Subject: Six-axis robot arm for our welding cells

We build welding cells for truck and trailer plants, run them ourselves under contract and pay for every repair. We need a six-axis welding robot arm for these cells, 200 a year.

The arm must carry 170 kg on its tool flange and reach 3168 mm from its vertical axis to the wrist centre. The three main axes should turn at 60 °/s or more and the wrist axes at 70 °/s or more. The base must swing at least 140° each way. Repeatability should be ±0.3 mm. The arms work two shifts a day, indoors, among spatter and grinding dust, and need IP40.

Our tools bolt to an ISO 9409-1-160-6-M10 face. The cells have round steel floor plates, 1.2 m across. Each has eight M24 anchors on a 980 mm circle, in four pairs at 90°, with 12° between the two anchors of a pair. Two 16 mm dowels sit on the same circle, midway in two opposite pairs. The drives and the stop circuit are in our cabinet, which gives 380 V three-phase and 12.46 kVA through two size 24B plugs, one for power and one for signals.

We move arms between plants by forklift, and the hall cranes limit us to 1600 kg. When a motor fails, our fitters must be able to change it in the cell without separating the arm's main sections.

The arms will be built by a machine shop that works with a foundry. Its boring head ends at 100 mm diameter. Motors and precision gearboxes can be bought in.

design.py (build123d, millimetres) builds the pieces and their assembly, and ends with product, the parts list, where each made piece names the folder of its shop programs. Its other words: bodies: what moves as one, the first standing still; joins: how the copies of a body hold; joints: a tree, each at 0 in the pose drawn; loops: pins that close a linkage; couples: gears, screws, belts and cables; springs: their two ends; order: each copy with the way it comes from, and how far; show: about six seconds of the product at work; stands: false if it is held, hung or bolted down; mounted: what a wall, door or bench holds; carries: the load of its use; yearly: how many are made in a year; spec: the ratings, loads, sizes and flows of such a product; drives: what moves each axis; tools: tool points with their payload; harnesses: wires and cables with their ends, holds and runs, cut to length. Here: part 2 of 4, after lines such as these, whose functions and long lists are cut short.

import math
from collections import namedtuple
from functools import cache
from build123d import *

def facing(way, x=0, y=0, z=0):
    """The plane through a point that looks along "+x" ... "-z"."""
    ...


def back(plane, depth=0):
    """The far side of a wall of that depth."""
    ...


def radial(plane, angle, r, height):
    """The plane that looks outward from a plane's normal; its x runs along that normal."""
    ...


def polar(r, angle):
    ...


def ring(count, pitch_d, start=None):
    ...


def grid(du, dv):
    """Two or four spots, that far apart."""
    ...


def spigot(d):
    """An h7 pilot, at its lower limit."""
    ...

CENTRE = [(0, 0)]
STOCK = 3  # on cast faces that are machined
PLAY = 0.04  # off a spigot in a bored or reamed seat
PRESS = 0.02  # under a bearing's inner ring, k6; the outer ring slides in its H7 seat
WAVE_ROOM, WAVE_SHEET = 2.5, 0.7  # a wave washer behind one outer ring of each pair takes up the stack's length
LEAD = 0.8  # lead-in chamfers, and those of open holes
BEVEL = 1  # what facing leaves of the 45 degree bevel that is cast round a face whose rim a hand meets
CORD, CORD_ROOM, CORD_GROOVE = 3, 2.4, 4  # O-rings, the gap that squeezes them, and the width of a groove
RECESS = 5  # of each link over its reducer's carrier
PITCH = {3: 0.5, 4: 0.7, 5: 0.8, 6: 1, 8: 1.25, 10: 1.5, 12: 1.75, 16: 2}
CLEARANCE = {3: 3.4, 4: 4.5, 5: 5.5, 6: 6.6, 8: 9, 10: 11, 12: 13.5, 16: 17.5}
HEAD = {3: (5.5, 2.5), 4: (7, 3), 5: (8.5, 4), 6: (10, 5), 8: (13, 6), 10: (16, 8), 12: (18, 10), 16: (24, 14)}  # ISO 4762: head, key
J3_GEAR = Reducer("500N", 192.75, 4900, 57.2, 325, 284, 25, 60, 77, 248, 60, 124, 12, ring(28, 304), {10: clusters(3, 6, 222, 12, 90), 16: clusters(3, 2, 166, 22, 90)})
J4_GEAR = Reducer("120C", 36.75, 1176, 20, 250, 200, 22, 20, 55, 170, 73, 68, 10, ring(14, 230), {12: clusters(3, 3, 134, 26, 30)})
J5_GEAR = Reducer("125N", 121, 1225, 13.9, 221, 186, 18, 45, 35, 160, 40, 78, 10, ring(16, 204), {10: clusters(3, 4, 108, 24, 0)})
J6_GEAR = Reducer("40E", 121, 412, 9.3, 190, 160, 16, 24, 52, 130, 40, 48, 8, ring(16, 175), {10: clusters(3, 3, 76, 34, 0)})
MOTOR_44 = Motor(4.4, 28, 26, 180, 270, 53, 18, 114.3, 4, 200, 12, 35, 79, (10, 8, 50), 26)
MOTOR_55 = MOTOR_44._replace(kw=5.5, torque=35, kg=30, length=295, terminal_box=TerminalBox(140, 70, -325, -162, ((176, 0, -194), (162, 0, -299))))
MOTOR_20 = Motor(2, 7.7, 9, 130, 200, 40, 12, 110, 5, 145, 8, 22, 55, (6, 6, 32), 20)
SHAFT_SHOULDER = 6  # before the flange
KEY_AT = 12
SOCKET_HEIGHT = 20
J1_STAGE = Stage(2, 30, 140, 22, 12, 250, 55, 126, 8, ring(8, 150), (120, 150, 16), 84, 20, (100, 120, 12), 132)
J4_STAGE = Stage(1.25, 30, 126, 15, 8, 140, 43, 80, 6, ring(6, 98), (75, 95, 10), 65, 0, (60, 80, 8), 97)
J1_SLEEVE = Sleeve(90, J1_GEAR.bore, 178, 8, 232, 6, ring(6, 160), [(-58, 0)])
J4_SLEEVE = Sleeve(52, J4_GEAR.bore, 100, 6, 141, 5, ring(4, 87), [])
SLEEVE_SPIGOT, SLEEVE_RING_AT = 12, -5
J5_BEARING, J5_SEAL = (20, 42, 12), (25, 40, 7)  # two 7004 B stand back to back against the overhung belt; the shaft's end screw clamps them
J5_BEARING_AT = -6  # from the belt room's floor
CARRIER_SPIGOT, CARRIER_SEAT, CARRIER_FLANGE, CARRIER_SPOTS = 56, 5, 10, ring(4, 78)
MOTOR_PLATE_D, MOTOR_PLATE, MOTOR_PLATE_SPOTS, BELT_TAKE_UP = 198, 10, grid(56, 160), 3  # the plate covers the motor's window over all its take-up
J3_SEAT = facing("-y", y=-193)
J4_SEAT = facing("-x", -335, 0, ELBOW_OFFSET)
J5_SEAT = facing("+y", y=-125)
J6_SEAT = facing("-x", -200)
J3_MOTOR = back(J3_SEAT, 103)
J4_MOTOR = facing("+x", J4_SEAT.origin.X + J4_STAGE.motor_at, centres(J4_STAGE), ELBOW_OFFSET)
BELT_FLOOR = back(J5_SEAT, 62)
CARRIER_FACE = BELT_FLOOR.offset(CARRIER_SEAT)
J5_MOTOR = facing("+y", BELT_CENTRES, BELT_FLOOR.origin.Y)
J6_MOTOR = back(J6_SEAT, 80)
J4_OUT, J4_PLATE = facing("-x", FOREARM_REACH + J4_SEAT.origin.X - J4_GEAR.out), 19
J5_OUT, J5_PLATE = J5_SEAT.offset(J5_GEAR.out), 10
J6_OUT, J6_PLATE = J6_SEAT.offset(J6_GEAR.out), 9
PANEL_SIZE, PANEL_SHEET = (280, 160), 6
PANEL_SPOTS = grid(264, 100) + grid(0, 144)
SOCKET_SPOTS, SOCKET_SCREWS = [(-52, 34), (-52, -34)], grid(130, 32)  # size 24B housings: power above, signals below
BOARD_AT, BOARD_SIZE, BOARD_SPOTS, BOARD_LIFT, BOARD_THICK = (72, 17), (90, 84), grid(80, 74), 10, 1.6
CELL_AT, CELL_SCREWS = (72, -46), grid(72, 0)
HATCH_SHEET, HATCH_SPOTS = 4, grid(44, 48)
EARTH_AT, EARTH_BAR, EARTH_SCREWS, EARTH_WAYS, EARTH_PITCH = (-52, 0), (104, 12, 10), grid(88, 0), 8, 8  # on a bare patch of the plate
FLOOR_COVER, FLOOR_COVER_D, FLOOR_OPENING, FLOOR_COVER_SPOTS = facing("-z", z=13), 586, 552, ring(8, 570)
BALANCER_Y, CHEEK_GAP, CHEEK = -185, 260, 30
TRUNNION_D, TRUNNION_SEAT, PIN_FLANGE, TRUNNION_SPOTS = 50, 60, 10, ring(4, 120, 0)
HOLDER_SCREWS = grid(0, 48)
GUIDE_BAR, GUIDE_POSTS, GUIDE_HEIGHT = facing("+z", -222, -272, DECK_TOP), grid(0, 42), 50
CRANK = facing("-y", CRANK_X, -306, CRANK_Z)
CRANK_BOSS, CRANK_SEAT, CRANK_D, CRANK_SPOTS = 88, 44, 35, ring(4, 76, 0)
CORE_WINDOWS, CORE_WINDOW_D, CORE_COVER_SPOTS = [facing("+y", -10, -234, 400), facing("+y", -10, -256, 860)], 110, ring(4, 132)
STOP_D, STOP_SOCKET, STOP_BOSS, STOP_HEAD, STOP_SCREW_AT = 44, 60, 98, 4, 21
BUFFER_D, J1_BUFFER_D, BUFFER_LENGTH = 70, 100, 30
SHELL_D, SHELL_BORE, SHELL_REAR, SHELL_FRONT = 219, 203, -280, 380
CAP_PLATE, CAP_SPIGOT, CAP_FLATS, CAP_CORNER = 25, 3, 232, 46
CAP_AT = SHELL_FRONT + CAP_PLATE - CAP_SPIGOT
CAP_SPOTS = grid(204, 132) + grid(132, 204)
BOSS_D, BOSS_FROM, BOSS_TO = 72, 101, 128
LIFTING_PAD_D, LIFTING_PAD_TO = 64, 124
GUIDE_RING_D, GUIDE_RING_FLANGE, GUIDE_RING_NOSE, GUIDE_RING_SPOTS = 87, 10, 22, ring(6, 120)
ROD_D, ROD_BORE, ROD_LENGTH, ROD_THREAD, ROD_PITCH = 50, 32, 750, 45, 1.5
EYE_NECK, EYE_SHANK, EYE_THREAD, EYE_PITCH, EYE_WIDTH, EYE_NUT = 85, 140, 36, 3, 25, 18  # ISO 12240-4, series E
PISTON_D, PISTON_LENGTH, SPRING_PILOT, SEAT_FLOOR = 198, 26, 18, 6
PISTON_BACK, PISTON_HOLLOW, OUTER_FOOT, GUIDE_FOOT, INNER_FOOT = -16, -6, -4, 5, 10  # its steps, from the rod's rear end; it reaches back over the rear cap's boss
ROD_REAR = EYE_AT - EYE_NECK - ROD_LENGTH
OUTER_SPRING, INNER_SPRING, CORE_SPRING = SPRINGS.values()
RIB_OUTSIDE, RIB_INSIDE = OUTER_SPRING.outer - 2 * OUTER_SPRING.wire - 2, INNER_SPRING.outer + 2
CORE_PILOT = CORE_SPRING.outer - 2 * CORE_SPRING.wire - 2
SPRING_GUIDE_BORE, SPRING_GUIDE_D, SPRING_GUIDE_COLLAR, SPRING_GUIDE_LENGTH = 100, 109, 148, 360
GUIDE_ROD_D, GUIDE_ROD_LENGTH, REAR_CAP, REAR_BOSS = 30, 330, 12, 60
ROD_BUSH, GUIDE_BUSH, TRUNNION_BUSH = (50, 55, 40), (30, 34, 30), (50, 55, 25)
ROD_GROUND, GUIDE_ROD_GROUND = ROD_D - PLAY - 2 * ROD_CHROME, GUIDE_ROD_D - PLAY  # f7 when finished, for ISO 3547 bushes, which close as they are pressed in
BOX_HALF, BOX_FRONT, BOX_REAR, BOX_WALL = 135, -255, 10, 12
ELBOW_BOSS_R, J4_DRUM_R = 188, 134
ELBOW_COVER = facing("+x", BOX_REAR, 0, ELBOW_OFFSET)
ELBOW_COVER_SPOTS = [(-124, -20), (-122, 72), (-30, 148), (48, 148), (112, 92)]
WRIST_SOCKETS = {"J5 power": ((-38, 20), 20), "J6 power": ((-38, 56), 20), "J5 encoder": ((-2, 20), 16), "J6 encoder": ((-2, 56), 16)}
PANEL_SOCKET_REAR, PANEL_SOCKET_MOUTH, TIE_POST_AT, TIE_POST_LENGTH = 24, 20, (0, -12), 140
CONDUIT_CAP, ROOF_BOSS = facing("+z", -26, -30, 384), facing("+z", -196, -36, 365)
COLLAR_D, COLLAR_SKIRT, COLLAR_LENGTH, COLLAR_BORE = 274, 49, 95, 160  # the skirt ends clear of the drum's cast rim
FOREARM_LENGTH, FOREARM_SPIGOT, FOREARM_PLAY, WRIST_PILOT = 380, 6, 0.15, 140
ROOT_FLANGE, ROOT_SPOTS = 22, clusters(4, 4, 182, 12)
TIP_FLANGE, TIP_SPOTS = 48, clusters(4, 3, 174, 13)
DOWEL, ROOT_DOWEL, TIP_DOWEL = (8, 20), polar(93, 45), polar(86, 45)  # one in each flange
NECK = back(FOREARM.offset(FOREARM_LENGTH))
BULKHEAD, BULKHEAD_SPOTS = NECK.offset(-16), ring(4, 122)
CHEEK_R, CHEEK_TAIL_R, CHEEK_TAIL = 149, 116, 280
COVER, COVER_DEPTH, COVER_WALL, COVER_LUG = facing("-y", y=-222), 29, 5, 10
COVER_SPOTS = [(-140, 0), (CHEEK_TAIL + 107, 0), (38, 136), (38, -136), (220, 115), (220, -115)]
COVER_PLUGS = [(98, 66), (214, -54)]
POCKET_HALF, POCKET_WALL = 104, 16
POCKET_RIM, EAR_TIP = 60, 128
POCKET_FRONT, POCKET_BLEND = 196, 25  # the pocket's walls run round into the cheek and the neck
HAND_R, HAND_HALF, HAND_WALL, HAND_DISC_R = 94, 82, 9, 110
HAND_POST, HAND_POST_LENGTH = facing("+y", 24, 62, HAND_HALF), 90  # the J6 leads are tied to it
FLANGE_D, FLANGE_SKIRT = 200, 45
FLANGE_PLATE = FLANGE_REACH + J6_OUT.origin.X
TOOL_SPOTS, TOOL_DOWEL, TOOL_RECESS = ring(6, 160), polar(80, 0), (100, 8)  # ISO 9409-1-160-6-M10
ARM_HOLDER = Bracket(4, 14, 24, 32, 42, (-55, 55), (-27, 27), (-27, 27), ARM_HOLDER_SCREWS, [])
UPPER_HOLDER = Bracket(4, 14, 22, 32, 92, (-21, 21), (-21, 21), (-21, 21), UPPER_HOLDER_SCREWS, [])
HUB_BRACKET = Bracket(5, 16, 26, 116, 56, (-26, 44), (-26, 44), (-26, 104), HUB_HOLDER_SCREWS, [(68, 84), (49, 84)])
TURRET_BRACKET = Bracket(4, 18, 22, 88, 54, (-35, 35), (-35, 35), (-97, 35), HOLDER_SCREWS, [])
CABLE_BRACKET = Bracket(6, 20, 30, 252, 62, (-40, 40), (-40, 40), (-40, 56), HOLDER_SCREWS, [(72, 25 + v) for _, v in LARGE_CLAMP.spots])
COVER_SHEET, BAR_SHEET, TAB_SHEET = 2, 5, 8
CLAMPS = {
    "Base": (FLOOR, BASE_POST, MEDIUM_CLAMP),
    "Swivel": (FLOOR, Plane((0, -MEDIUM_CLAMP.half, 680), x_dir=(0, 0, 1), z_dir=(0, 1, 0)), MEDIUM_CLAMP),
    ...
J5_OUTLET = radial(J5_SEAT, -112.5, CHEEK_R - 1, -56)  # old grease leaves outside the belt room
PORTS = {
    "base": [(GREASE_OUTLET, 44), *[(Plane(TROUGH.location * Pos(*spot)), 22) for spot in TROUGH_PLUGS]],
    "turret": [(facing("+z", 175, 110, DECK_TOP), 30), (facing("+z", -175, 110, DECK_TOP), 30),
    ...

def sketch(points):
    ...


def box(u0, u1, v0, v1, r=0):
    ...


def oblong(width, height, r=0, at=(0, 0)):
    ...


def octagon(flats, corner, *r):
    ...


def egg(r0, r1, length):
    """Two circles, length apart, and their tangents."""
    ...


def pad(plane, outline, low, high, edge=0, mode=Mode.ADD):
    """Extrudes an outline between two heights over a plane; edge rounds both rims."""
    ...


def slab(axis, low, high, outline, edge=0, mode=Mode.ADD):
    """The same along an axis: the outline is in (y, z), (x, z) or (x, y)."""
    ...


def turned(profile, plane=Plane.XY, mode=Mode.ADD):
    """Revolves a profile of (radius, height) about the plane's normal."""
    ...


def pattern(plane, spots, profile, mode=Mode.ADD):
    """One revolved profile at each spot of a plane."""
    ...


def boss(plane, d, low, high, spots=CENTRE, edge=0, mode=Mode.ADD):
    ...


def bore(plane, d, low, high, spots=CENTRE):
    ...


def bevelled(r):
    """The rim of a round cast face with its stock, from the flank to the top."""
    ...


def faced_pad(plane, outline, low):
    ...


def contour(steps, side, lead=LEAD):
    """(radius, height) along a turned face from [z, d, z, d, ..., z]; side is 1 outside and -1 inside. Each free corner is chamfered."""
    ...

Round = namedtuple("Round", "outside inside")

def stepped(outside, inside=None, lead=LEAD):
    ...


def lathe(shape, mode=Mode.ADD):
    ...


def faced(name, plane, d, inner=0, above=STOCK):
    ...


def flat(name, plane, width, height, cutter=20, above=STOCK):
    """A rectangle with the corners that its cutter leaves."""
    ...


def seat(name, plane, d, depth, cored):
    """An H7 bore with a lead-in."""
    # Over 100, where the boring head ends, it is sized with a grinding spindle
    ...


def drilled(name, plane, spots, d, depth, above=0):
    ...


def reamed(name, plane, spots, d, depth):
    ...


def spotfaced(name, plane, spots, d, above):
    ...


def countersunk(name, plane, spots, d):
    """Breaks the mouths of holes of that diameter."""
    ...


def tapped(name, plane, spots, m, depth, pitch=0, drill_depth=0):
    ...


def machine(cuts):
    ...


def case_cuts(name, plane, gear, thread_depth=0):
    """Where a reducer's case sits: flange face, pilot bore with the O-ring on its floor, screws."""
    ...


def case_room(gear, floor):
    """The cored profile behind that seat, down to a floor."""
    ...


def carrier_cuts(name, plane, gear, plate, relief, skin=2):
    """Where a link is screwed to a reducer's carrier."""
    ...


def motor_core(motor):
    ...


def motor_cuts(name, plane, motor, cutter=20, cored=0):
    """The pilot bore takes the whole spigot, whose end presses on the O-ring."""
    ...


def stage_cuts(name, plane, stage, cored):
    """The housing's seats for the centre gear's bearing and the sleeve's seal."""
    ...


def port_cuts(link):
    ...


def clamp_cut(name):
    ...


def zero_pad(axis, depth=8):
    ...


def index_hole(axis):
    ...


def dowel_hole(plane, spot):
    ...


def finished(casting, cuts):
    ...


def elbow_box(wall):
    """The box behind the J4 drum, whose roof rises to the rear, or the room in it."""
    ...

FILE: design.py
@cache
def elbow_housing_casting():
    with BuildPart() as elbow:
        add(elbow_box(0))
        add(elbow_box(BOX_WALL), mode=Mode.SUBTRACT)
        slab("y", 100, 150, box(-236, 40, 149, 301, 6), mode=Mode.SUBTRACT)  # window of the J4 motor
        turned([(0, 0), (ELBOW_BOSS_R - 2, 0, 8), (ELBOW_BOSS_R, 136, 60), (173, 212, 3), (0, 212)], facing("-y"))
        turned([(0, STOCK), (J4_DRUM_R, STOCK, 3), (J4_DRUM_R, -93, 4), (0, -93)], J4_SEAT)
        faced_pad(J4_MOTOR, oblong(132, 132, 20), -24)
        boss(J4_MOTOR, 84, -78, -10)
        # Ribs under the drum
        slab("y", -BOX_HALF - 1, -BOX_HALF + 13, [(-266, 250), (-272, 46, 12), (-189, -54), (-116, -103), (-116, 60), (-246, 60), (-246, 250)], 3)
        for y, heel in ((-49, (-176, -62)), (18, (-150, -52)), (80, (-130, -22))):
            slab("y", y - 6, y + 6, [(-322, 130), (-272, 20, 14), heel, (-110, 60), (-246, 60), (-246, 130)], 3)
        slab("y", BOX_HALF - 13, BOX_HALF + 1, [(-276, 180), (-272, 28, 14), (-233, 8, 40), (-120, -6), (-110, 60), (-246, 60), (-246, 180)], 3)
        slab("y", -BOX_HALF + 4, -46, box(-270, -240, 46, 58))
        slab("y", -20, BOX_HALF - 4, [(-152, -4), (-120, -4), (-110, 60), (-146, 60)])
        slab("z", 10, 46, [(-250, -130), (-242, -198, 8), (-160, -198), (-160, -130)], 4)  # stop lug
        slab("z", 17, 55, [(160, -70), (244, -150, 20), (244, -198, 8), (160, -198)], 4)  # rear stop lug
        zero_pad("J3", 10)
        zero_pad("J4")
        slab("y", -52, -22, [(-318, 335), (-268, 335), (-280, 376, 8), (-302, 376, 8)], 4)  # lug for the user's dress pack
        boss(ROOF_BOSS, 44, -18, 0, edge=5)
        turned([(0, -30), (15, -30), (12, -BOX_WALL, 5), (0, -BOX_WALL)], ROOF_BOSS, Mode.SUBTRACT)  # cored to the roof's thickness
        pad(CONDUIT_CAP, oblong(70, 70, 12), -22, 0, 3)
        pad(CLAMPS["Elbow"][1], oblong(36, 72, 8), -24, 0)
        boss(ELBOW_COVER, 14, -24, 0, ELBOW_COVER_SPOTS)
        # Rooms of the reducers and of the J3 motor
        turned([(0, 30), (165, 30), (165, STOCK), *case_room(J3_GEAR, 70)], J3_SEAT, Mode.SUBTRACT)
        turned([(0, -96), (146, -96, 8), (155, -146, 5), (170, -146, 5), (172, -26, 12), (140, -20), (140, 200), (0, 200)], facing("+y"), Mode.SUBTRACT)
        faced_pad(J3_MOTOR, oblong(182, 182, 22), -10)
        bore(J3_MOTOR, motor_core(MOTOR_55), -50, 10)
        bore(J4_MOTOR, 46, -69, 10)
        turned([(0, 10), (J4_GEAR.pilot / 2 - STOCK, 10), *case_room(J4_GEAR, 70)[:-1], (66, -70), (62, STOCK - J4_STAGE.bearing_at), (32, STOCK - J4_STAGE.bearing_at), (32, -110), (0, -110)], J4_SEAT, Mode.SUBTRACT)
    return elbow.part


ELBOW_TOOLING = [drilled("grease ports, first used for clamping", plane, CENTRE, 8, depth) for plane, depth in PORTS["elbow"][:6]]
ELBOW_CUTS = [
    *case_cuts("J3", J3_SEAT, J3_GEAR), *motor_cuts("J3", J3_MOTOR, MOTOR_55, 40),
    *case_cuts("J4", J4_SEAT, J4_GEAR), *stage_cuts("J4", J4_SEAT, J4_STAGE, 64),
    *motor_cuts("J4", J4_MOTOR, MOTOR_20, 40, 46),
]
ELBOW_JIG = [tapped("cover screws", ELBOW_COVER, ELBOW_COVER_SPOTS, 5, 12), tapped("conduit entry", CONDUIT_CAP, CENTRE, 25, 14, 1.5, 30), clamp_cut("Elbow"),
             tapped("lug", facing("-y", -292, -52, 362), grid(14, 0), 5, 10), *port_cuts("elbow")]


def make_elbow_housing():
    return finished(elbow_housing_casting(), ELBOW_CUTS + ELBOW_JIG)


# The collar's z = 0 lies on the J4 carrier. It is turned all over, but for the cored room.
COLLAR = Round([(COLLAR_D / 2 - 1, -COLLAR_SKIRT), (COLLAR_D / 2, 1 - COLLAR_SKIRT), (COLLAR_D / 2, COLLAR_LENGTH - 14), (COLLAR_D / 2 - 3, COLLAR_LENGTH - 7), (COLLAR_D / 2 - 14, COLLAR_LENGTH)],
               contour([-COLLAR_SKIRT, 256, -RECESS, J4_GEAR.hub, 0, 106, J4_PLATE, COLLAR_BORE, COLLAR_LENGTH], -1))
COLLAR_ROOM = box(70, COLLAR_D / 2 - 12, J4_PLATE + STOCK, COLLAR_LENGTH - 22, 8)
COLLAR_FLAT = flat("dress pack's seat", radial(Plane.XY, 180, COLLAR_D / 2 - 3, COLLAR_LENGTH - 14), 40, 72)
COLLAR_JIG = [drilled("carrier screws", Plane.XY.offset(J4_PLATE), J4_GEAR.carrier_screws[12], CLEARANCE[12], J4_PLATE + 1),
              tapped("forearm screws", Plane.XY.offset(COLLAR_LENGTH), ROOT_SPOTS, 10, 25), dowel_hole(Plane.XY.offset(COLLAR_LENGTH), ROOT_DOWEL),
              tapped("dress pack", COLLAR_FLAT.plane, grid(0, 22), 5, 6, drill_depth=7.5), index_hole("J4")]


def make_collar():
    with BuildPart() as collar:
        lathe(COLLAR)
        turned(COLLAR_ROOM, mode=Mode.SUBTRACT)
        machine([COLLAR_FLAT, *COLLAR_JIG])
    return collar.part


# A pocket for each row of screws; its floor, which the heads bear on, is milled
Pocket = namedtuple("Pocket", "back width depth floor way")
FOREARM_POCKETS, POCKET_CUTTER = [Pocket(78, 86, 28, ROOT_FLANGE, 1), Pocket(76, 68, 24, FOREARM_LENGTH - TIP_FLANGE, -1)], 12
QUARTERS = (0, 90, 180, 270)


def pocket_outline(p, stock=0):
    return box(*sorted((p.way * stock, p.way * 110)), -p.width / 2, p.width / 2, POCKET_CUTTER / 2)


def forearm_body(stock):
    end, root, tip = FOREARM_LENGTH, (COLLAR_BORE - FOREARM_PLAY) / 2 + stock, (WRIST_PILOT - FOREARM_PLAY) / 2 + stock
    low, high = -FOREARM_SPIGOT - stock, end + FOREARM_SPIGOT + stock
    with BuildPart() as forearm:
        turned([(68, low), (root - LEAD, low), (root, low + LEAD), (root, -stock), (106, -stock), (106, 24, 10), (77, 96, 200), (74, 280, 90), (100, 334, 20),
                (100, end - BEVEL), (100 - BEVEL - stock, end + stock), (tip, end + stock), (tip, high - LEAD), (tip - LEAD, high), (60, high), (62, 280), (65, 96)])
        for p in FOREARM_POCKETS:
            for turn in QUARTERS:
                pad(radial(Plane.XY, turn, p.back, p.floor), pocket_outline(p, stock), 0, 40, mode=Mode.SUBTRACT)
    return forearm.part


FOREARM_SEATS = [flat("screw seats", radial(Plane.XY, turn, p.back, p.floor + 11 * p.way), 22, p.width, POCKET_CUTTER, p.depth) for p in FOREARM_POCKETS for turn in QUARTERS]
FOREARM_JIG = [drilled("root screws", facing("-z"), ROOT_SPOTS, CLEARANCE[10], ROOT_FLANGE + 1),
               drilled("wrist screws", Plane.XY.offset(FOREARM_LENGTH), TIP_SPOTS, CLEARANCE[10], TIP_FLANGE + 1),
               dowel_hole(facing("-z"), (ROOT_DOWEL[0], -ROOT_DOWEL[1])), dowel_hole(Plane.XY.offset(FOREARM_LENGTH), TIP_DOWEL)]


def make_forearm():
    return finished(forearm_body(0), FOREARM_JIG)


@cache
def wrist_housing_casting():
    rim, floor, inner = COVER.origin.Y - STOCK, BELT_FLOOR.origin.Y - STOCK, J5_SEAT.origin.Y
    room = POCKET_HALF - POCKET_WALL
    with BuildPart() as wrist:
        # Rows across the wrist: y, radius round J5, radius at the tail, and how far back the tail's centre lies
        rows = [(rim, CHEEK_R, CHEEK_TAIL_R, CHEEK_TAIL), (-180, CHEEK_R - 1, CHEEK_TAIL_R, 302), (inner - 3, 122, 111, 332), (-84, 112, POCKET_HALF + 3, 358), (135, POCKET_HALF + 4, POCKET_HALF + 3, 396)]
        loft([facing("-y", y=y) * egg(*sizes) for y, *sizes in rows], ruled=True)
        # Scooped out for the tilting body; an ear carries the clamp of the J6 cables
        slab("z", -200, 200, [(-200, -240), (520, -240), (520, POCKET_RIM), (338, POCKET_RIM, 14), (324, EAR_TIP, 24), (256, EAR_TIP, 24), (246, 86, 20), (262, 0, 90),
                              (190, inner - 1, 120), (-200, inner - 1)], mode=Mode.INTERSECT)
        boss(J5_SEAT, 232, -20, STOCK, edge=2)
        turned([(0, -150), (92, -150), (88, -66, 30), (100, -42, 10), *bevelled(100), (0, STOCK)], NECK)
        slab("y", POCKET_RIM, 140, box(200, 360, 0, 120), mode=Mode.SUBTRACT)
        slab("z", -120, 120, [(360, POCKET_RIM), (462, POCKET_RIM, POCKET_BLEND), (462, 140), (360, 140)], mode=Mode.SUBTRACT)
        # Motor pocket, belt room and cable way
        for low, high, tail, edge in ((-100, 140, 450, 0), (-168, -90, 400, 8)):
            slab("y", low, high, [(POCKET_FRONT, -room, POCKET_BLEND), (tail, -room, 84), (tail, room, 84), (POCKET_FRONT, room, POCKET_BLEND)], edge, Mode.SUBTRACT)
        loft([facing("-y", y=y) * sketch([(300, 1 - room), (tail, 1 - room, 83), (tail, room - 1, 83), (300, room - 1)]) for y, tail in ((-160, 398), (-98, 438))], mode=Mode.SUBTRACT)
        slab("y", -240, floor, egg(CHEEK_R - 17, CHEEK_TAIL_R - 16, CHEEK_TAIL), 4, Mode.SUBTRACT)
        # A channel lightens the J5 flange; at the nose it is narrower, so that the wall beside it feeds the rim
        narrow = [(110, 10), (110, -34, 4), (119, -34, 4), (131, -4, 10), (131, 10)]
        wide = [(114, -2), (114, -34), (123, -34, 5), (130, -14, 10), (130, -2)]
        for start, sweep, profile in ((40, 280, narrow), (50, 58, wide), (252, 58, wide)):
            channel = BELT_FLOOR.location * Rot(0, 0, start) * (Plane.XZ * sketch(profile))
            revolve(channel, Axis(BELT_FLOOR.origin, BELT_FLOOR.z_dir), sweep, mode=Mode.SUBTRACT)
        slab("y", -200, -142, [(56, 113, 6), (184, 108, 16), (184, -108, 16), (56, -113, 6), (56, -100, 6), (100, -58, 100), (116, 0, 100), (100, 58, 100), (56, 100, 6)], 4, Mode.SUBTRACT)
        boss(CARRIER_FACE, 96, -CARRIER_SEAT, STOCK)
        for window in (oblong(142, 136, 22), box(0, 91, -18, 18, 6)):  # for the motor and its sockets
            pad(J5_MOTOR, window, -10, 40, mode=Mode.SUBTRACT)
        pad(J5_OUTLET, box(-8, 29, -11, 11), -44, -16)
        boss(J5_OUTLET, 21, -17, 0, edge=1)
        zero_pad("J5", 20)
        turned([(0, 10), (WRIST_PILOT / 2 - STOCK, 10), (WRIST_PILOT / 2 - STOCK, -13), (53, -13), (53, -36), (72, -70, 20), (72, -170), (0, -170)], NECK, Mode.SUBTRACT)
        turned([(0, 10), (J5_GEAR.pilot / 2 - STOCK, 10), *case_room(J5_GEAR, 0)[:3], (78, -48), (24, -48), (24, -80), (0, -80)], J5_SEAT, Mode.SUBTRACT)
        pad(J5_OUTLET, box(-3, 14, -7, 7, 3), -88, -73, mode=Mode.SUBTRACT)
        fillet([e for e in wrist.edges().filter_by(Plane.XZ) if abs(e.center().Y - POCKET_RIM) < 0.01 and e.length > 40], 1.5)  # the pocket's rim
    return wrist.part


WRIST_TOOLING = [drilled("grease ports, first used for clamping", plane, CENTRE, 8, depth) for plane, depth in PORTS["wrist"][:2]]
WRIST_TOOLING += [drilled("case screws that go right through, for clamping", J5_SEAT, J5_GEAR.case_spots[3:13], 8.5, 66, STOCK)]
WRIST_CUTS = [
    flat("cover face", facing("-y", 124, COVER.origin.Y), 570, 320, 40), tapped("cover screws", COVER, COVER_SPOTS, 5, 14),
    faced("bearing carrier face", CARRIER_FACE, 100, 46), seat("bearing carrier", CARRIER_FACE, CARRIER_SPIGOT, 21, 48), tapped("carrier screws", CARRIER_FACE, CARRIER_SPOTS, 6, 12, drill_depth=14),
    faced("motor plate face", back(J5_MOTOR), MOTOR_PLATE_D + 10, 130, BELT_FLOOR.origin.Y - COVER.origin.Y), tapped("motor plate screws", back(J5_MOTOR), MOTOR_PLATE_SPOTS, 8, 22),
    *case_cuts("J5", J5_SEAT, J5_GEAR, 30),
    faced("neck face", NECK, 206, 130), seat("neck pilot", NECK, WRIST_PILOT, 16, 104), tapped("forearm screws", NECK, TIP_SPOTS, 10, 30), tapped("bulkhead screws", BULKHEAD, BULKHEAD_SPOTS, 5, 12),
]
WRIST_JIG = [clamp_cut("Wrist"), dowel_hole(NECK, (TIP_DOWEL[0], -TIP_DOWEL[1])), drilled("drain of the motor pocket", facing("-z", 380, -31, -POCKET_HALF - 3), CENTRE, 10, 24, 1),
             *port_cuts("wrist")]


def make_wrist_housing():
    return finished(wrist_housing_casting(), WRIST_TOOLING[-1:] + WRIST_CUTS + WRIST_JIG)


def cover_outline(*rows):
    """A loft through the cover's outline; each row is a height and how far it lies inside the cheek's rim."""
    return loft([Pos(0, 0, z) * egg(CHEEK_R - less, CHEEK_TAIL_R - less, CHEEK_TAIL) for z, less in rows], ruled=True, mode=Mode.PRIVATE).solid()


def cover_room():
    roof = COVER_DEPTH - COVER_WALL
    with BuildPart() as room:
        add(cover_outline((-STOCK, 9), (roof, 10)))
        fillet(room.edges().group_by(Axis.Z)[-1], 4)
        pattern(Plane.XY, COVER_SPOTS, [(0, -STOCK), (12, -STOCK), (13, roof + 1), (0, roof + 1)], Mode.SUBTRACT)
        pattern(Plane.XY, COVER_PLUGS, [(0, roof - 4), (10, roof - 4), (12, roof + 1), (0, roof + 1)], Mode.SUBTRACT)
    return room.part


@cache
def wrist_cover_casting():
    with BuildPart() as cover:
        add(cover_outline((COVER_LUG + 1, 2), (COVER_DEPTH, 4)))
        fillet(cover.edges().group_by(Axis.Z)[-1], 9)
        pattern(Plane.XY, COVER_SPOTS, [(0, COVER_LUG), (9.2, COVER_LUG), (9.7, COVER_DEPTH + 1), (0, COVER_DEPTH + 1)], Mode.SUBTRACT)  # notches of the screw heads
        fillet([e for e in cover.edges(Select.NEW) if e.center().Z > COVER_LUG + 2], 0.5)
        add(cover_outline((-STOCK, -1.2), (COVER_LUG + 1, -0.8)))
        add(cover_room(), mode=Mode.SUBTRACT)
    return cover.part


COVER_CUTS = [flat("joint face", facing("-z", 124), 570, 320, 40),
              spotfaced("screw heads", Plane.XY.offset(COVER_LUG), COVER_SPOTS, 18, COVER_DEPTH - COVER_LUG), drilled("screws", facing("-z"), COVER_SPOTS, CLEARANCE[5], COVER_LUG + 1),
              tapped("belt gauge ports", Plane.XY.offset(COVER_DEPTH), COVER_PLUGS, 10, 11, 1)]


def make_wrist_cover():
    return finished(wrist_cover_casting(), COVER_CUTS)


@cache
def tilting_body_casting():
    face, motor, room = J5_OUT.origin.Y, J6_MOTOR.origin.X, HAND_HALF - HAND_WALL
    with BuildPart() as hand:
        slab("z", -HAND_HALF, HAND_HALF, [(motor - 8, face + 2, 8), (84, face + 2), (84, -66, 10), (62, -30, 30), (80, 12, 14), (54, 56, 20), (motor - 8, 70, 8)], 6)
        turned([(0, -RECESS), (HAND_DISC_R - 16, -RECESS), (HAND_DISC_R - 14, 0), (HAND_DISC_R, 0, 3), (HAND_DISC_R, 19, 7), (0, 19)], J5_OUT)
        slab("x", motor + STOCK, 140, box(-room, 120, -room, room, 8), mode=Mode.SUBTRACT)
        turned([(0, STOCK), (HAND_R, STOCK), (HAND_R, -76, 5), (0, -76)], J6_SEAT)
        zero_pad("J6")
        boss(HAND_POST, 16, -26, 0)
        turned([(0, 10), (J6_GEAR.pilot / 2 - STOCK, 10), *case_room(J6_GEAR, 56)], J6_SEAT, Mode.SUBTRACT)
        bore(J6_MOTOR, motor_core(MOTOR_20), -30, 10)
        bore(J5_OUT, 70, -10, 4)
    return hand.part


HAND_TOOLING = [drilled("drain and clamping holes", facing("-y", y=J5_OUT.origin.Y), [(-104, -55), (-104, 55)], 6, 22),
                drilled("case screws that go right through, for clamping", J6_SEAT, [J6_GEAR.case_spots[k] for k in (0, -1)], 6.75, 78, STOCK)]
HAND_CUTS = [*case_cuts("J6", J6_SEAT, J6_GEAR), *motor_cuts("J6", J6_MOTOR, MOTOR_20, 40), *carrier_cuts("J5", J5_OUT, J5_GEAR, J5_PLATE, 70, 9)]
HAND_JIG = [index_hole("J5"), tapped("tie post", HAND_POST, CENTRE, 6, 13), *port_cuts("hand")]


def make_tilting_body():
    return finished(tilting_body_casting(), HAND_TOOLING + HAND_CUTS + HAND_JIG)


# ================================================================ turned pieces
def keyway_reach(motor):
    """From the axis to the floor of a hub's keyway, DIN 6885."""
    return motor.shaft / 2 + {8: 3.3, 6: 2.8}[motor.key[1]]


def gear_teeth(module, teeth):
    """The outline of 20 degree involute teeth, the first on +x."""
    pitch = module * teeth / 2
    base, root, tip = pitch * math.cos(math.radians(20)), pitch - 1.25 * module, pitch + module

    def involute(r):
        angle = math.acos(min(base / r, 1))
        return math.tan(angle) - angle

    def flank(r, k, side):
        half = (math.pi * module / 2 - BACKLASH) / (2 * pitch) + involute(pitch) - involute(r)
        return polar(r, 360 * k / teeth + side * math.degrees(half))

    edges = []
    for k in range(teeth):
        edges += [Edge.make_three_point_arc(*(flank(r, k, -1) for r in (root, pitch, tip))), Edge.make_line(flank(tip, k, -1), flank(tip, k, 1)),
                  Edge.make_three_point_arc(*(flank(r, k, 1) for r in (tip, pitch, root))), Edge.make_line(flank(root, k, 1), flank(root, k + 1, -1))]
    return Face(Wire(edges))


BACKLASH = 0.1


def wheel_blank(stage):
    return stepped([0, stage.module * (stage.wheel + 2), stage.width], [0, stage.spigot, stage.web, stage.dish, stage.width], 0.3)


def wheel_holes(stage):
    return [drilled("screws", Plane.XY.offset(stage.web), stage.spots, CLEARANCE[stage.m], stage.web + 1)]


def wheel(stage):
    with BuildPart() as part:
        extrude(gear_teeth(stage.module, stage.wheel), amount=stage.width, dir=(0, 0, 1))
        turned([(0, 0), *wheel_blank(stage).inside, (0, stage.width)], mode=Mode.SUBTRACT)
        machine(wheel_holes(stage))
    return part.part


def make_j1_wheel():
    return wheel(J1_STAGE)


def make_j4_wheel():
    return wheel(J4_STAGE)


def pinion_teeth(stage, motor):
    """Where the teeth begin and end, from the motor's flange."""
    return stage.motor_at - stage.seat - stage.width - 2, motor.shaft_length + 0.5


def pinion_blank(stage, motor):
    start, end = pinion_teeth(stage, motor)
    return stepped([SHAFT_SHOULDER, round(1.5 * motor.shaft), start, stage.module * (stage.pinion + 2), end], [SHAFT_SHOULDER, motor.shaft, end], 0.3)


def pinion(stage, motor):
    (start, end), blank = pinion_teeth(stage, motor), pinion_blank(stage, motor)
    with BuildPart() as part:
        turned([(0, SHAFT_SHOULDER), *blank.outside[:3], (0, start)])
        pad(Plane.XY, gear_teeth(stage.module, stage.pinion), start, end)
        turned([(0, SHAFT_SHOULDER), *blank.inside, (0, end)], mode=Mode.SUBTRACT)
        pad(Plane.XY, box(0, keyway_reach(motor), -motor.key[0] / 2, motor.key[0] / 2), 0, end + 1, mode=Mode.SUBTRACT)
    return part.part


def make_j1_pinion():
    return pinion(J1_STAGE, MOTOR_44)


def make_j4_pinion():
    return pinion(J4_STAGE, MOTOR_20)


Groove = namedtuple("Groove", "floor mouth low high")


def ring_groove(seat_d, at):
    """For an O-ring on a spigot that goes into that seat."""
    return Groove(seat_d - 2 * CORD_ROOM, seat_d, at - CORD_GROOVE / 2, at + CORD_GROOVE / 2)


def round_piece(shape, holes=(), grooves=()):
    with BuildPart() as part:
        lathe(shape)
        for groove in grooves:
            turned(box(*sorted((groove.floor / 2, groove.mouth / 2)), groove.low, groove.high), mode=Mode.SUBTRACT)
        machine(holes)
    return part.part


def flange_holes(height, spots, m):
    return [drilled("flange screws", Plane.XY.offset(height), spots, CLEARANCE[m], height + 1)]


def sleeve(tube, stage):
    """A fixed tube that keeps the cables off the centre gear. Its flange lies on z = 0 to its thickness."""
    low = -tube.length
    shape = stepped([low, stage.seal[0], -SLEEVE_SPIGOT, spigot(tube.pilot), 0, tube.flange_d, tube.flange], [low, tube.bore, tube.flange], 1.2)
    outlets = [tapped("grease outlet", Plane.XY.offset(tube.flange), [spot], 10, 11, 1, tube.flange + SLEEVE_SPIGOT + 1) for spot in tube.outlets]
    return shape, flange_holes(tube.flange, tube.spots, tube.m) + outlets, [ring_groove(tube.pilot, SLEEVE_RING_AT)]


def make_j1_sleeve():
    return round_piece(*sleeve(J1_SLEEVE, J1_STAGE))


def make_j4_sleeve():
    return round_piece(*sleeve(J4_SLEEVE, J4_STAGE))


CIRCLIP_AT, CARRIER_RING_AT = J5_BEARING_AT + 2 * J5_BEARING[2], 0
CIRCLIP_GROOVE = Groove(44.5, J5_BEARING[1], CIRCLIP_AT, CIRCLIP_AT + 1.85)  # DIN 472, bore 42
CARRIER_GROOVE = ring_groove(CARRIER_SPIGOT, CARRIER_RING_AT)
BEARING_CARRIER = stepped([-17, CARRIER_SPIGOT - PLAY, CARRIER_SEAT, 94, CARRIER_SEAT + CARRIER_FLANGE, 58, 23], [-17, J5_SEAL[1], J5_BEARING_AT - 3, 37, J5_BEARING_AT, J5_BEARING[1], 23])
BEARING_CARRIER_HOLES = flange_holes(CARRIER_SEAT + CARRIER_FLANGE, CARRIER_SPOTS, 6)


def make_bearing_carrier():
    return round_piece(BEARING_CARRIER, BEARING_CARRIER_HOLES, [CIRCLIP_GROOVE, CARRIER_GROOVE])


TOOL_FLANGE = stepped([-FLANGE_SKIRT, FLANGE_D, FLANGE_PLATE],
                      [-FLANGE_SKIRT, 193, -25, 166, -RECESS, J6_GEAR.hub, 0, J6_GEAR.ring + 2 * CORD, CORD_ROOM, 0,
                       J6_PLATE, 95, FLANGE_PLATE - TOOL_RECESS[1], TOOL_RECESS[0], FLANGE_PLATE], 1)
TOOL_FLANGE_CUTS = [*flange_holes(J6_PLATE, J6_GEAR.carrier_screws[10], 10), index_hole("J6"),
                    tapped("tool screws", Plane.XY.offset(FLANGE_PLATE), TOOL_SPOTS, 10, 20), reamed("tool dowel", Plane.XY.offset(FLANGE_PLATE), [TOOL_DOWEL], 10, 12),
                    countersunk("tool screws and dowel", Plane.XY.offset(FLANGE_PLATE), [*TOOL_SPOTS, TOOL_DOWEL], 10)]


def make_tool_flange():
    return round_piece(TOOL_FLANGE, TOOL_FLANGE_CUTS)


STOP_POST = Round(contour([-STOP_SOCKET, STOP_D - PLAY, BUFFER_LENGTH, 52, BUFFER_LENGTH + STOP_HEAD], 1),
                  [(CLEARANCE[12] / 2, -STOP_SOCKET), (CLEARANCE[12] / 2, STOP_SCREW_AT), (10, STOP_SCREW_AT), (10, BUFFER_LENGTH + STOP_HEAD)])
GUIDE_POST = Round(contour([0, 20, GUIDE_HEIGHT], 1), [(CLEARANCE[8] / 2, z) for z in (0, GUIDE_HEIGHT)])


def make_stop_post():
    return round_piece(STOP_POST)


def make_guide_post():
    return round_piece(GUIDE_POST)


# ================================================================ balancer
WELD_GAP = 0.1
SHELL_END = CAP_AT - 6
SHELL = Round([(SHELL_D / 2 - LEAD, SHELL_REAR), (SHELL_D / 2, SHELL_REAR + LEAD), (SHELL_D / 2, SHELL_END)], [(SHELL_BORE / 2, z) for z in (SHELL_REAR, SHELL_END)])
SHELL_PORTS = [(facing("+x"), BOSS_D), (facing("-x"), BOSS_D), (facing("+y"), LIFTING_PAD_D)]


def make_balancer_tube():
    with BuildPart() as tube:
        lathe(SHELL)
        for plane, d in SHELL_PORTS:
            bore(plane, d, 80, 120)
    return tube.part


CAP_OUTLINE = octagon(CAP_FLATS, CAP_CORNER, 8)
FLANGE_BORE = SHELL_D + 0.3
SHELL_FLANGE_HOLES = [tapped("cap screws", Plane.XY.offset(CAP_PLATE), CAP_SPOTS, 10, CAP_PLATE + 3)]


def plate(outline, thickness, holes=(), windows=(), drilling=()):
    """A flat piece. holes: (spots, diameter); windows: outlines."""
    with BuildPart() as part:
        with BuildSketch():
            add(sketch(outline))
            for spots, d in holes:
                with Locations(*spots):
                    Circle(d / 2, mode=Mode.SUBTRACT)
            for window in windows:
                add(sketch(window), mode=Mode.SUBTRACT)
        extrude(amount=thickness, dir=(0, 0, 1))
        machine(drilling)
    return part.part


SHELL_FLANGE = dict(outline=CAP_OUTLINE, thickness=CAP_PLATE, holes=[(CENTRE, FLANGE_BORE)], drilling=SHELL_FLANGE_HOLES)


def make_balancer_flange():
    return plate(**SHELL_FLANGE)


FRONT_CAP_BORE = contour([0, GUIDE_RING_D, CAP_PLATE], -1)
FRONT_CAP_HOLES = [*flange_holes(CAP_PLATE, CAP_SPOTS, 10), tapped("guide ring screws", Plane.XY.offset(CAP_PLATE), GUIDE_RING_SPOTS, 8, CAP_PLATE + 3)]


def make_front_cap():
    with BuildPart() as cap:
        pad(Plane.XY, CAP_OUTLINE, CAP_SPIGOT, CAP_PLATE)
        boss(Plane.XY, SHELL_D, 0, CAP_SPIGOT)
        turned([(0, 0), *FRONT_CAP_BORE, (0, CAP_PLATE)], mode=Mode.SUBTRACT)
        machine(FRONT_CAP_HOLES)
    return cap.part


REAR_CAP_SHAPE = stepped([-REAR_CAP, SHELL_D, 0, SHELL_BORE - 2 * WELD_GAP, 4, REAR_BOSS, 14], [-REAR_CAP, CLEARANCE[12], 0, GUIDE_ROD_D, 14])
REAR_CAP_HOLES = [tapped("vents", Plane.XY.offset(4), grid(0, 170), 16, REAR_CAP + 8)]  # the fitter's two M16 jack screws hold the piston there while the pins go in or out, or J2's motor is off
TRUNNION_BOSS = stepped([BOSS_FROM, BOSS_D - WELD_GAP, BOSS_TO], [BOSS_FROM, TRUNNION_BUSH[1] - 3, BOSS_TO - TRUNNION_BUSH[2], TRUNNION_BUSH[1], BOSS_TO])

LIFTING_PAD = stepped([BOSS_FROM, LIFTING_PAD_D - WELD_GAP, LIFTING_PAD_TO])
LIFTING_PAD_HOLES = [tapped("eye bolt's hole, closed by a screw", Plane.XY.offset(LIFTING_PAD_TO), CENTRE, 10, 26)]
GUIDE_RING = stepped([-CAP_PLATE - SPRING_PILOT, CORE_PILOT - PLAY, 1 - CAP_PLATE, GUIDE_RING_D - PLAY, 0, 138, GUIDE_RING_FLANGE, 78, GUIDE_RING_NOSE],
                     [-CAP_PLATE - SPRING_PILOT, ROD_D + 2, GUIDE_RING_NOSE - ROD_BUSH[2], ROD_BUSH[1], GUIDE_RING_NOSE])
GUIDE_RING_HOLES = flange_holes(GUIDE_RING_FLANGE, GUIDE_RING_SPOTS, 8)
PISTON = stepped([PISTON_BACK, PISTON_D, OUTER_FOOT, RIB_OUTSIDE, GUIDE_FOOT, SPRING_GUIDE_BORE - 0.4, INNER_FOOT, CORE_PILOT, PISTON_LENGTH],
                 [PISTON_BACK, REAR_BOSS + 4, PISTON_HOLLOW, ROD_THREAD, PISTON_LENGTH])
PISTON_LOCK = facing("+x", ROD_THREAD / 2, 0, (INNER_FOOT + PISTON_LENGTH) / 2)  # where the set screw bears on the rod
PISTON_HOLES = [tapped("set screw", PISTON_LOCK.offset((CORE_PILOT - ROD_THREAD) / 2), CENTRE, 6, 17)]
SPRING_SEAT = stepped([0, RIB_OUTSIDE, SEAT_FLOOR + SPRING_PILOT], [0, CORE_PILOT - 0.1, SEAT_FLOOR, RIB_INSIDE, SEAT_FLOOR + SPRING_PILOT])  # pressed on the guide ring
SPRING_GUIDE_TIP = GUIDE_FOOT + SPRING_GUIDE_LENGTH
SPRING_GUIDE = stepped([GUIDE_FOOT, SPRING_GUIDE_COLLAR, INNER_FOOT, SPRING_GUIDE_D, SPRING_GUIDE_TIP], [GUIDE_FOOT, SPRING_GUIDE_BORE, SPRING_GUIDE_TIP])  # the inner spring stands on its collar
ROD_FLATS = [flat("spanner flat", facing(axis, x, 0, ROD_LENGTH - 17), 52, 24) for axis, x in (("+x", 23), ("-x", -23))]  # 46 across
ROD_SOCKET = EYE_SHANK - EYE_NECK + 6
PISTON_ROD = stepped([0, ROD_THREAD, PISTON_LENGTH + 4, ROD_GROUND, ROD_LENGTH],
                     [0, GUIDE_BUSH[1], GUIDE_BUSH[2], ROD_BORE, ROD_LENGTH - ROD_SOCKET - 8, EYE_THREAD - EYE_PITCH, ROD_LENGTH - ROD_SOCKET, EYE_THREAD, ROD_LENGTH], 0.4)
GUIDE_ROD = Round([(GUIDE_ROD_GROUND / 2, 0), (GUIDE_ROD_GROUND / 2, GUIDE_ROD_LENGTH - 2), (GUIDE_ROD_GROUND / 2 - 1, GUIDE_ROD_LENGTH)], [(0, 0), (0, GUIDE_ROD_LENGTH)])
GUIDE_ROD_HOLES = [tapped("end screw", facing("-z"), CENTRE, 12, 28)]
TRUNNION_PIN = stepped([-56, TRUNNION_D - PLAY, -31.5, TRUNNION_SEAT - PLAY, 0, 144, PIN_FLANGE, 84, 20], lead=1.5)
TRUNNION_PIN_HOLES = flange_holes(PIN_FLANGE, TRUNNION_SPOTS, 10)
EYE_SEAT = CRANK.origin.Y - BALANCER_Y + EYE_WIDTH / 2
CRANK_PIN_SHAPE = stepped([EYE_SEAT - EYE_WIDTH + 0.5, CRANK_D - PLAY / 2, EYE_SEAT, CRANK_SEAT - PLAY, 0, 96, PIN_FLANGE], lead=1)
CRANK_PIN_HOLES = [*flange_holes(PIN_FLANGE, CRANK_SPOTS, 8), tapped("end screw", facing("-z", z=EYE_SEAT - EYE_WIDTH + 0.5), CENTRE, 12, 30)]


def make_rear_cap():
    return round_piece(REAR_CAP_SHAPE, REAR_CAP_HOLES)


def make_trunnion_boss():
    return round_piece(TRUNNION_BOSS)


def make_lifting_pad():
    return round_piece(LIFTING_PAD, LIFTING_PAD_HOLES)


def make_guide_ring():
    return round_piece(GUIDE_RING, GUIDE_RING_HOLES)


def make_piston():
    return round_piece(PISTON, PISTON_HOLES)


def make_spring_seat():
    return round_piece(SPRING_SEAT)


def make_spring_guide():
    return round_piece(SPRING_GUIDE)


def make_piston_rod():
    return round_piece(PISTON_ROD, ROD_FLATS)


def make_guide_rod():
    return round_piece(GUIDE_ROD, GUIDE_ROD_HOLES)


def make_trunnion_pin():
    return round_piece(TRUNNION_PIN, TRUNNION_PIN_HOLES)


def make_crank_pin():
    return round_piece(CRANK_PIN_SHAPE, CRANK_PIN_HOLES)


def fitted_length(spring):
    return CAP_AT - spring.seat - ROD_REAR - spring.foot


def tube(inside, outside, length):
    with BuildPart() as part:
        turned(box(inside / 2, outside / 2, 0, length))
    return part.part


def spring_tube(spring):
    return tube(spring.outer - 2 * spring.wire, spring.outer, fitted_length(spring))


def make_outer_spring():
    return spring_tube(OUTER_SPRING)


def make_inner_spring():
    return spring_tube(INNER_SPRING)


def make_core_spring():
    return spring_tube(CORE_SPRING)


# ================================================================ sheet pieces
def bend_radius(bracket):
    return 1.5 * bracket.t


def z_bracket(b):
    r, web, relief = bend_radius(b), b.web_at, 2
    end = web + b.reach
    with BuildPart() as part:
        slab("y", *b.web, [(web - r - relief, 0), (web + b.t, 0, r + b.t), (web + b.t, b.rise - b.t, r), (web + b.t + r + relief, b.rise - b.t),
                           (web + b.t + r + relief, b.rise), (web, b.rise, r + b.t), (web, b.t, r), (web - r - relief, b.t)])
        slab("z", 0, b.t, [(-b.heel, b.foot[0], 5), (web - r - relief, b.foot[0]), (web - r - relief, b.foot[1]), (-b.heel, b.foot[1], 5)])
        slab("z", b.rise - b.t, b.rise, [(web + b.t + r + relief, b.top[0]), (end, b.top[0], 5), (end, b.top[1], 5), (web + b.t + r + relief, b.top[1])])
        bore(Plane.XY, CLEARANCE[8], 0, b.t, b.foot_holes)
        machine(bracket_threads(b))
    return part.part


def bracket_threads(b):
    return [tapped("clamp screws", Plane.XY.offset(b.rise), b.top_holes, 6, b.t + 2)] if b.top_holes else []


def make_arm_holder():
    return z_bracket(ARM_HOLDER)


def make_upper_holder():
    return z_bracket(UPPER_HOLDER)


def make_hub_holder():
    return z_bracket(HUB_BRACKET)


def make_turret_holder():
    return z_bracket(TURRET_BRACKET)


def make_cable_bracket():
    return z_bracket(CABLE_BRACKET)


def around(centres, spots):
    return [(a + u, b + v) for a, b in centres for u, v in spots]


def disc(d):
    return oblong(d, d, d / 2)


def through(name, thickness, spots, m):
    return tapped(name, Plane.XY.offset(thickness), spots, m, thickness + 2 * PITCH[m])


GLAND_HOLE = 25.4  # M25
CONNECTOR_PLATE = dict(outline=oblong(*PANEL_SIZE, 10), thickness=PANEL_SHEET, holes=[(PANEL_SPOTS, CLEARANCE[6])],
                       windows=[*[oblong(112, 36, 2, at) for at in SOCKET_SPOTS], oblong(86, 36, 3, CELL_AT)],
                       drilling=[through("sockets", PANEL_SHEET, around(SOCKET_SPOTS, SOCKET_SCREWS), 4), through("earth bar", PANEL_SHEET, around([EARTH_AT], EARTH_SCREWS), 6),
                                 through("board", PANEL_SHEET, around([BOARD_AT], BOARD_SPOTS), 3), through("hatch", PANEL_SHEET, around([CELL_AT], HATCH_SPOTS), 4)])
BATTERY_HATCH = dict(outline=oblong(100, 60, 6), thickness=HATCH_SHEET, holes=[(HATCH_SPOTS, CLEARANCE[4])], drilling=[through("cell holder", HATCH_SHEET, CELL_SCREWS, 3)])
TAB_PLATE = dict(outline=box(-14, 84, -35, 35, 4), thickness=TAB_SHEET, holes=[(HOLDER_SCREWS, CLEARANCE[8])])
GUIDE_BAR_PLATE = dict(outline=box(-20, 20, -40, 110, 8), thickness=BAR_SHEET, holes=[(GUIDE_POSTS, CLEARANCE[8])])
CORE_COVER = dict(outline=disc(150), thickness=COVER_SHEET, holes=[(CORE_COVER_SPOTS, CLEARANCE[5])])
FLOOR_COVER_PLATE = dict(outline=disc(FLOOR_COVER_D), thickness=COVER_SHEET, holes=[(FLOOR_COVER_SPOTS, CLEARANCE[5])])
ELBOW_COVER_PLATE = dict(outline=[(-134, -34, 4), (4, -34, 4), (4, -68, 4), (134, -68, 4), (134, 96, 20), (50, 160, 30), (-35, 160, 30), (-134, 80, 20)], thickness=COVER_SHEET,
                         holes=[(ELBOW_COVER_SPOTS, CLEARANCE[5]), ([TIE_POST_AT], CLEARANCE[6]), *[([spot], m + 0.4) for spot, m in WRIST_SOCKETS.values()]])
BULKHEAD_PLATE = dict(outline=disc(WRIST_PILOT - 2), thickness=COVER_SHEET, holes=[(BULKHEAD_SPOTS, CLEARANCE[5]), (CENTRE, GLAND_HOLE)])
ZERO_PLATE_SHAPE = dict(outline=oblong(22, 28, 2), thickness=1)
ZERO_TICKS, TICK = [(4 * k, 10 if k else 20) for k in range(-2, 3)], 0.3  # place and length; width and depth
MOTOR_PLATE_SHAPE = dict(outline=disc(MOTOR_PLATE_D), thickness=MOTOR_PLATE,
                         holes=[(CENTRE, MOTOR_20.pilot + 0.3)], windows=[oblong(9 + 2 * BELT_TAKE_UP, 9, 4.5, at) for at in MOTOR_PLATE_SPOTS],
                         drilling=[through("motor screws", MOTOR_PLATE, ring(4, MOTOR_20.bolt_d), 8)])


def make_connector_plate():
    return plate(**CONNECTOR_PLATE)


def make_battery_hatch():
    return plate(**BATTERY_HATCH)


def make_turret_tab():
    return plate(**TAB_PLATE)


def make_guide_bar():
    return plate(**GUIDE_BAR_PLATE)


def make_core_cover():
    return plate(**CORE_COVER)


def make_floor_cover():
    return plate(**FLOOR_COVER_PLATE)


def make_elbow_cover():
    return plate(**ELBOW_COVER_PLATE)


def make_bulkhead():
    return plate(**BULKHEAD_PLATE)


def make_zero_plate():
    top = ZERO_PLATE_SHAPE["thickness"]
    with BuildPart() as part:
        add(plate(**ZERO_PLATE_SHAPE))
        for v, length in ZERO_TICKS:
            pad(Plane.XY, oblong(length, TICK, at=(0, v)), top - TICK, top, mode=Mode.SUBTRACT)
    return part.part


def make_motor_plate():
    return plate(**MOTOR_PLATE_SHAPE)


def make_encoder_board():
    return plate(oblong(*BOARD_SIZE), BOARD_THICK, [(BOARD_SPOTS, 3.2)])


# ================================================================ bought units
def hexagon(flats):
    return ring(6, flats / math.cos(math.radians(30)))


def bearing_places(gear):
    return 3 - gear.rear, gear.out - 30


def make_reducer_case(gear):
    pilot, room, front = spigot(gear.pilot) / 2, gear.hub / 2 + 8, gear.out - 8
    rear_bearing, front_bearing = bearing_places(gear)
    with BuildPart() as case:
        turned([(room, -gear.rear), (pilot - 0.3, -gear.rear), (pilot, 0.3 - gear.rear), (pilot, 0), (gear.od / 2, 0), (gear.od / 2, gear.flange), (pilot - 0.5, gear.flange), (pilot - 0.5, front),
                (room, front), (room, front_bearing), (room - 7, front_bearing), (room - 7, rear_bearing + 12), (room, rear_bearing + 12)])
        bore(Plane.XY, gear.case_m + 1, 0, gear.flange, gear.case_spots)
    return case.part


def make_reducer_bearing(gear):
    """One of the two angular-contact main bearings, as one ring."""
    return tube(gear.hub - 9.9, gear.hub + 16, 12)


def carrier_threads(gear, sleeve_screws=None):
    screws = {**gear.carrier_screws, **({sleeve_screws.m: sleeve_screws.spots} if sleeve_screws else {})}
    return [(m, spots, 2 * m + 2) for m, spots in screws.items()]


def make_reducer_carrier(gear, stage=None, sleeve_screws=None):
    """The output, with its cranks, planet gears and two cycloid discs as one body."""
    with BuildPart() as carrier:
        lathe(stepped([1 - gear.rear, spigot(gear.hub), gear.out], [1 - gear.rear, gear.bore, gear.out]))
        for z in bearing_places(gear):
            turned(box(gear.hub / 2 - 5, gear.hub / 2 + 1, z - 0.05, z + 12.05), mode=Mode.SUBTRACT)
        if stage:
            bore(Plane.XY, stage.bearing[1], -gear.rear, stage.carrier_bearing_at + stage.bearing[2])
            bore(Plane.XY, stage.bearing[1] - 8, 0, stage.carrier_bearing_at + stage.bearing[2] + 3)
        else:
            bore(Plane.XY, gear.bore + 24, -gear.rear, 8 - gear.rear)
        for m, spots, depth in carrier_threads(gear, sleeve_screws):
            bore(Plane.XY, m, gear.out - depth, gear.out, spots)
    return carrier.part


def gear_tip(gear):
    return gear.out - 14


def make_input_gear(gear, motor, gap):
    """Comes with its reducer, bored for the motor's shaft; gap: from the reducer's seat to the motor's flange."""
    start, end, tip = SHAFT_SHOULDER - gap, motor.shaft_length - gap + 1, gear_tip(gear)
    with BuildPart() as part:
        lathe(stepped([start, round(1.5 * motor.shaft), end + 10, motor.shaft - 2, tip - 16, gear.bore - 3, tip], [start, motor.shaft, end, CLEARANCE[motor.m], tip], 0.5))
        pad(Plane.XY, box(0, keyway_reach(motor), -motor.key[0] / 2, motor.key[0] / 2), start, end, mode=Mode.SUBTRACT)
    return part.part


INPUT_SHAFT_END, INPUT_KEY, INPUT_KEY_AT = 42.5, (6, 6, 20), 20  # over the belt room's floor


def key_depth(key):
    return {8: 5, 6: 3.5}[key[1]]


def key_seat(shaft, key, at):
    """The floor of a shaft's keyway."""
    return Plane((shaft / 2 - key_depth(key), 0, at + key[2] / 2), x_dir=(0, 0, 1), z_dir=(1, 0, 0))


def make_key(key):
    with BuildPart() as part:
        pad(Plane.XY, oblong(key[2], key[0], key[0] / 2), 0, key[1])
    return part.part


def make_j5_input_shaft():
    tip = (BELT_FLOOR.origin - J5_SEAT.origin).Y - gear_tip(J5_GEAR)
    with BuildPart() as shaft:
        lathe(stepped([tip, J5_GEAR.bore - 3, tip + 16, J5_SEAL[0], J5_BEARING_AT, J5_BEARING[0], INPUT_SHAFT_END], lead=0.5))
        add(key_seat(J5_BEARING[0], INPUT_KEY, INPUT_KEY_AT) * make_key(INPUT_KEY), mode=Mode.SUBTRACT)
        bore(Plane.XY, 8, INPUT_SHAFT_END - 20, INPUT_SHAFT_END)
    return shaft.part


def make_centre_gear(stage):
    """The hollow input of a C reducer; z points from the reducer's seat to the motor."""
    journal, _, width = stage.bearing
    low, flange = -stage.carrier_bearing_at, stage.seat - 2 * stage.m
    with BuildPart() as gear:
        lathe(stepped([low - width, journal + PRESS, low, journal + 6, low + 4, stage.bearing[1] - 3, low + 18, journal + 6, flange, 2 * math.hypot(*stage.spots[0]) + 2.5 * stage.m, stage.seat,
                       stage.spigot - PLAY, stage.bearing_at, journal + PRESS, stage.bearing_at + width - 1], [low - width, stage.seal[0] + 6, stage.bearing_at + width - 1], 0.5))
        bore(Plane.XY, stage.m, flange, stage.seat, stage.spots)
    return gear.part


def motor_sockets(motor):
    """The mouths of the power and the encoder socket."""
    if motor.terminal_box:
        return motor.terminal_box.sockets
    return (motor.side / 2 + SOCKET_HEIGHT, 0, -round(0.78 * motor.length)), (round(0.36 * motor.side) + SOCKET_HEIGHT, 0, -motor.length - motor.cap / 2)


def motor_rooms(motor):
    """Radius of the room inside, and the z of the stator's ends and of the brake's."""
    return round(0.36 * motor.side), -round(0.62 * motor.length), -motor.flange - 18, -motor.length + 22, -round(0.72 * motor.length)


def make_motor_housing(motor):
    half, flute = motor.side / 2, round(motor.bolt_d / math.sqrt(8) - HEAD[motor.m][0] / 2 - 2)
    room = motor_rooms(motor)[0]
    quarter = [(half, flute - 8, 3), (half - 5, flute, 3), (flute, flute, 6), (flute, half - 5, 3), (flute - 8, half, 3)]
    with BuildPart() as housing:
        pad(Plane.XY, oblong(motor.side, motor.side, 22), -motor.flange, 0)
        boss(Plane.XY, spigot(motor.pilot), 0, motor.spigot)
        pad(Plane.XY, [(*polar(math.hypot(u, v), math.degrees(math.atan2(v, u)) + turn), r) for turn in (0, 90, 180, 270) for u, v, r in quarter], -motor.length, -motor.flange)
        pad(Plane.XY, octagon(2 * room, room / 2, 6), -motor.length - motor.cap, 4 - motor.length, 4)
        for (x, _, z), d in zip(motor_sockets(motor), (motor.socket, 16)):
            boss(facing("+x", x, 0, z), d, -SOCKET_HEIGHT, 0)
            pad(facing("+x", 0, 0, z), oblong(d + 10, d + 10, 3), room - 1, x + 5 - SOCKET_HEIGHT)
        if terminals := motor.terminal_box:
            slab("x", room - 6, terminals.height, box(-terminals.width / 2, terminals.width / 2, terminals.low, terminals.high, 8), 4)
        bore(Plane.XY, CLEARANCE[motor.m], -motor.flange, 0, ring(4, motor.bolt_d))
        bore(Plane.XY, 2 * room, 18 - motor.length, -motor.flange - 6)
        bore(Plane.XY, 2 * room - 12, 5 - motor.length - motor.cap, -motor.length)
        bore(Plane.XY, motor.shaft + 35, 3 - motor.length, -6)
        bore(Plane.XY, motor.shaft + 5.2, -motor.length, motor.spigot)
    return housing.part


def make_motor_stator(motor):
    room, low, high, *_ = motor_rooms(motor)
    with BuildPart() as stator:
        turned(box(0.6 * room + 0.5, room, low, high))
        bore(Plane.XY, room / 5, low, high, ring(12, 1.55 * room))
    return stator.part


def make_motor_brake(motor):
    room, _, _, low, high = motor_rooms(motor)
    with BuildPart() as brake:
        turned(box(motor.shaft / 2 + 3, room, low, high))
        bore(Plane.XY, 1.6 * room + 2, high - 12.2, high - 5.8)
    return brake.part


def make_motor_encoder(motor):
    with BuildPart() as encoder:
        boss(Plane.XY, 64, -motor.length - 28, -motor.length)
        bore(Plane.XY, 9.2, -motor.length - 22, -motor.length)
    return encoder.part


def make_motor_bearing(motor):
    return tube(motor.shaft + 5.1, motor.shaft + 35, 12)


def make_motor_rotor(motor):
    room, low, high, _, brake = motor_rooms(motor)
    with BuildPart() as rotor:
        lathe(stepped([-motor.length - 20, 9, 1 - motor.length, motor.shaft + 5, SHAFT_SHOULDER, motor.shaft - PLAY / 2, motor.shaft_length], lead=0.5))
        boss(Plane.XY, 1.2 * room, low, high)  # magnets
        boss(Plane.XY, 1.6 * room, brake - 12, brake - 6)  # brake disc
        add(key_seat(motor.shaft, motor.key, KEY_AT) * make_key(motor.key), mode=Mode.SUBTRACT)
        bore(Plane.XY, motor.m, motor.shaft_length - 2.5 * motor.m, motor.shaft_length)
    return rotor.part


def raceway(size, play):
    """The inner ring's outside. The balls and the cage count with the outer ring."""
    section, width = size[1] - size[0], size[2]
    land, floor = size[0] / 2 + 0.15 * section + play, size[0] / 2 + 0.1 * section + play
    return [(land, 0), (land, 0.3 * width), (floor, 0.4 * width), (floor, 0.6 * width), (land, 0.7 * width), (land, width)]


def make_bearing_inner(size):
    return round_piece(Round(raceway(size, 0), [(size[0] / 2, 0), (size[0] / 2, size[2])]))


def make_bearing_outer(size):
    return round_piece(Round([(size[1] / 2, 0), (size[1] / 2, size[2])], raceway(size, 0.05)))


def make_wave_washer(outside):
    """Four waves, as fitted."""
    width, swing = outside / 25, (WAVE_ROOM - WAVE_SHEET) / 2 + 0.1
    with BuildPart() as washer:
        for quarter in QUARTERS:
            loft([Rot(0, 0, quarter + 15 * k) * (Plane.XZ * sketch(oblong(width, WAVE_SHEET, at=((outside - width - 1) / 2, WAVE_ROOM / 2 + polar(swing, 60 * k)[0])))) for k in range(7)])
    return washer.part


def make_lip_seal(size):
    shaft, outside, width = size[0] / 2, size[1] / 2 + 0.15, size[2]  # DIN 3760: the rubber jacket is oversize
    with BuildPart() as seal:
        turned([(outside, 0), (outside, width), (outside - 2, width), (outside - 2, 2), (shaft + 3, 2), (shaft + 2.5, width - 1), (shaft, width - 2), (shaft + 1.5, 0)])
    return seal.part


def make_o_ring(inside):
    with BuildPart() as seal:
        Torus((inside + CORD) / 2, CORD / 2)
    return seal.part
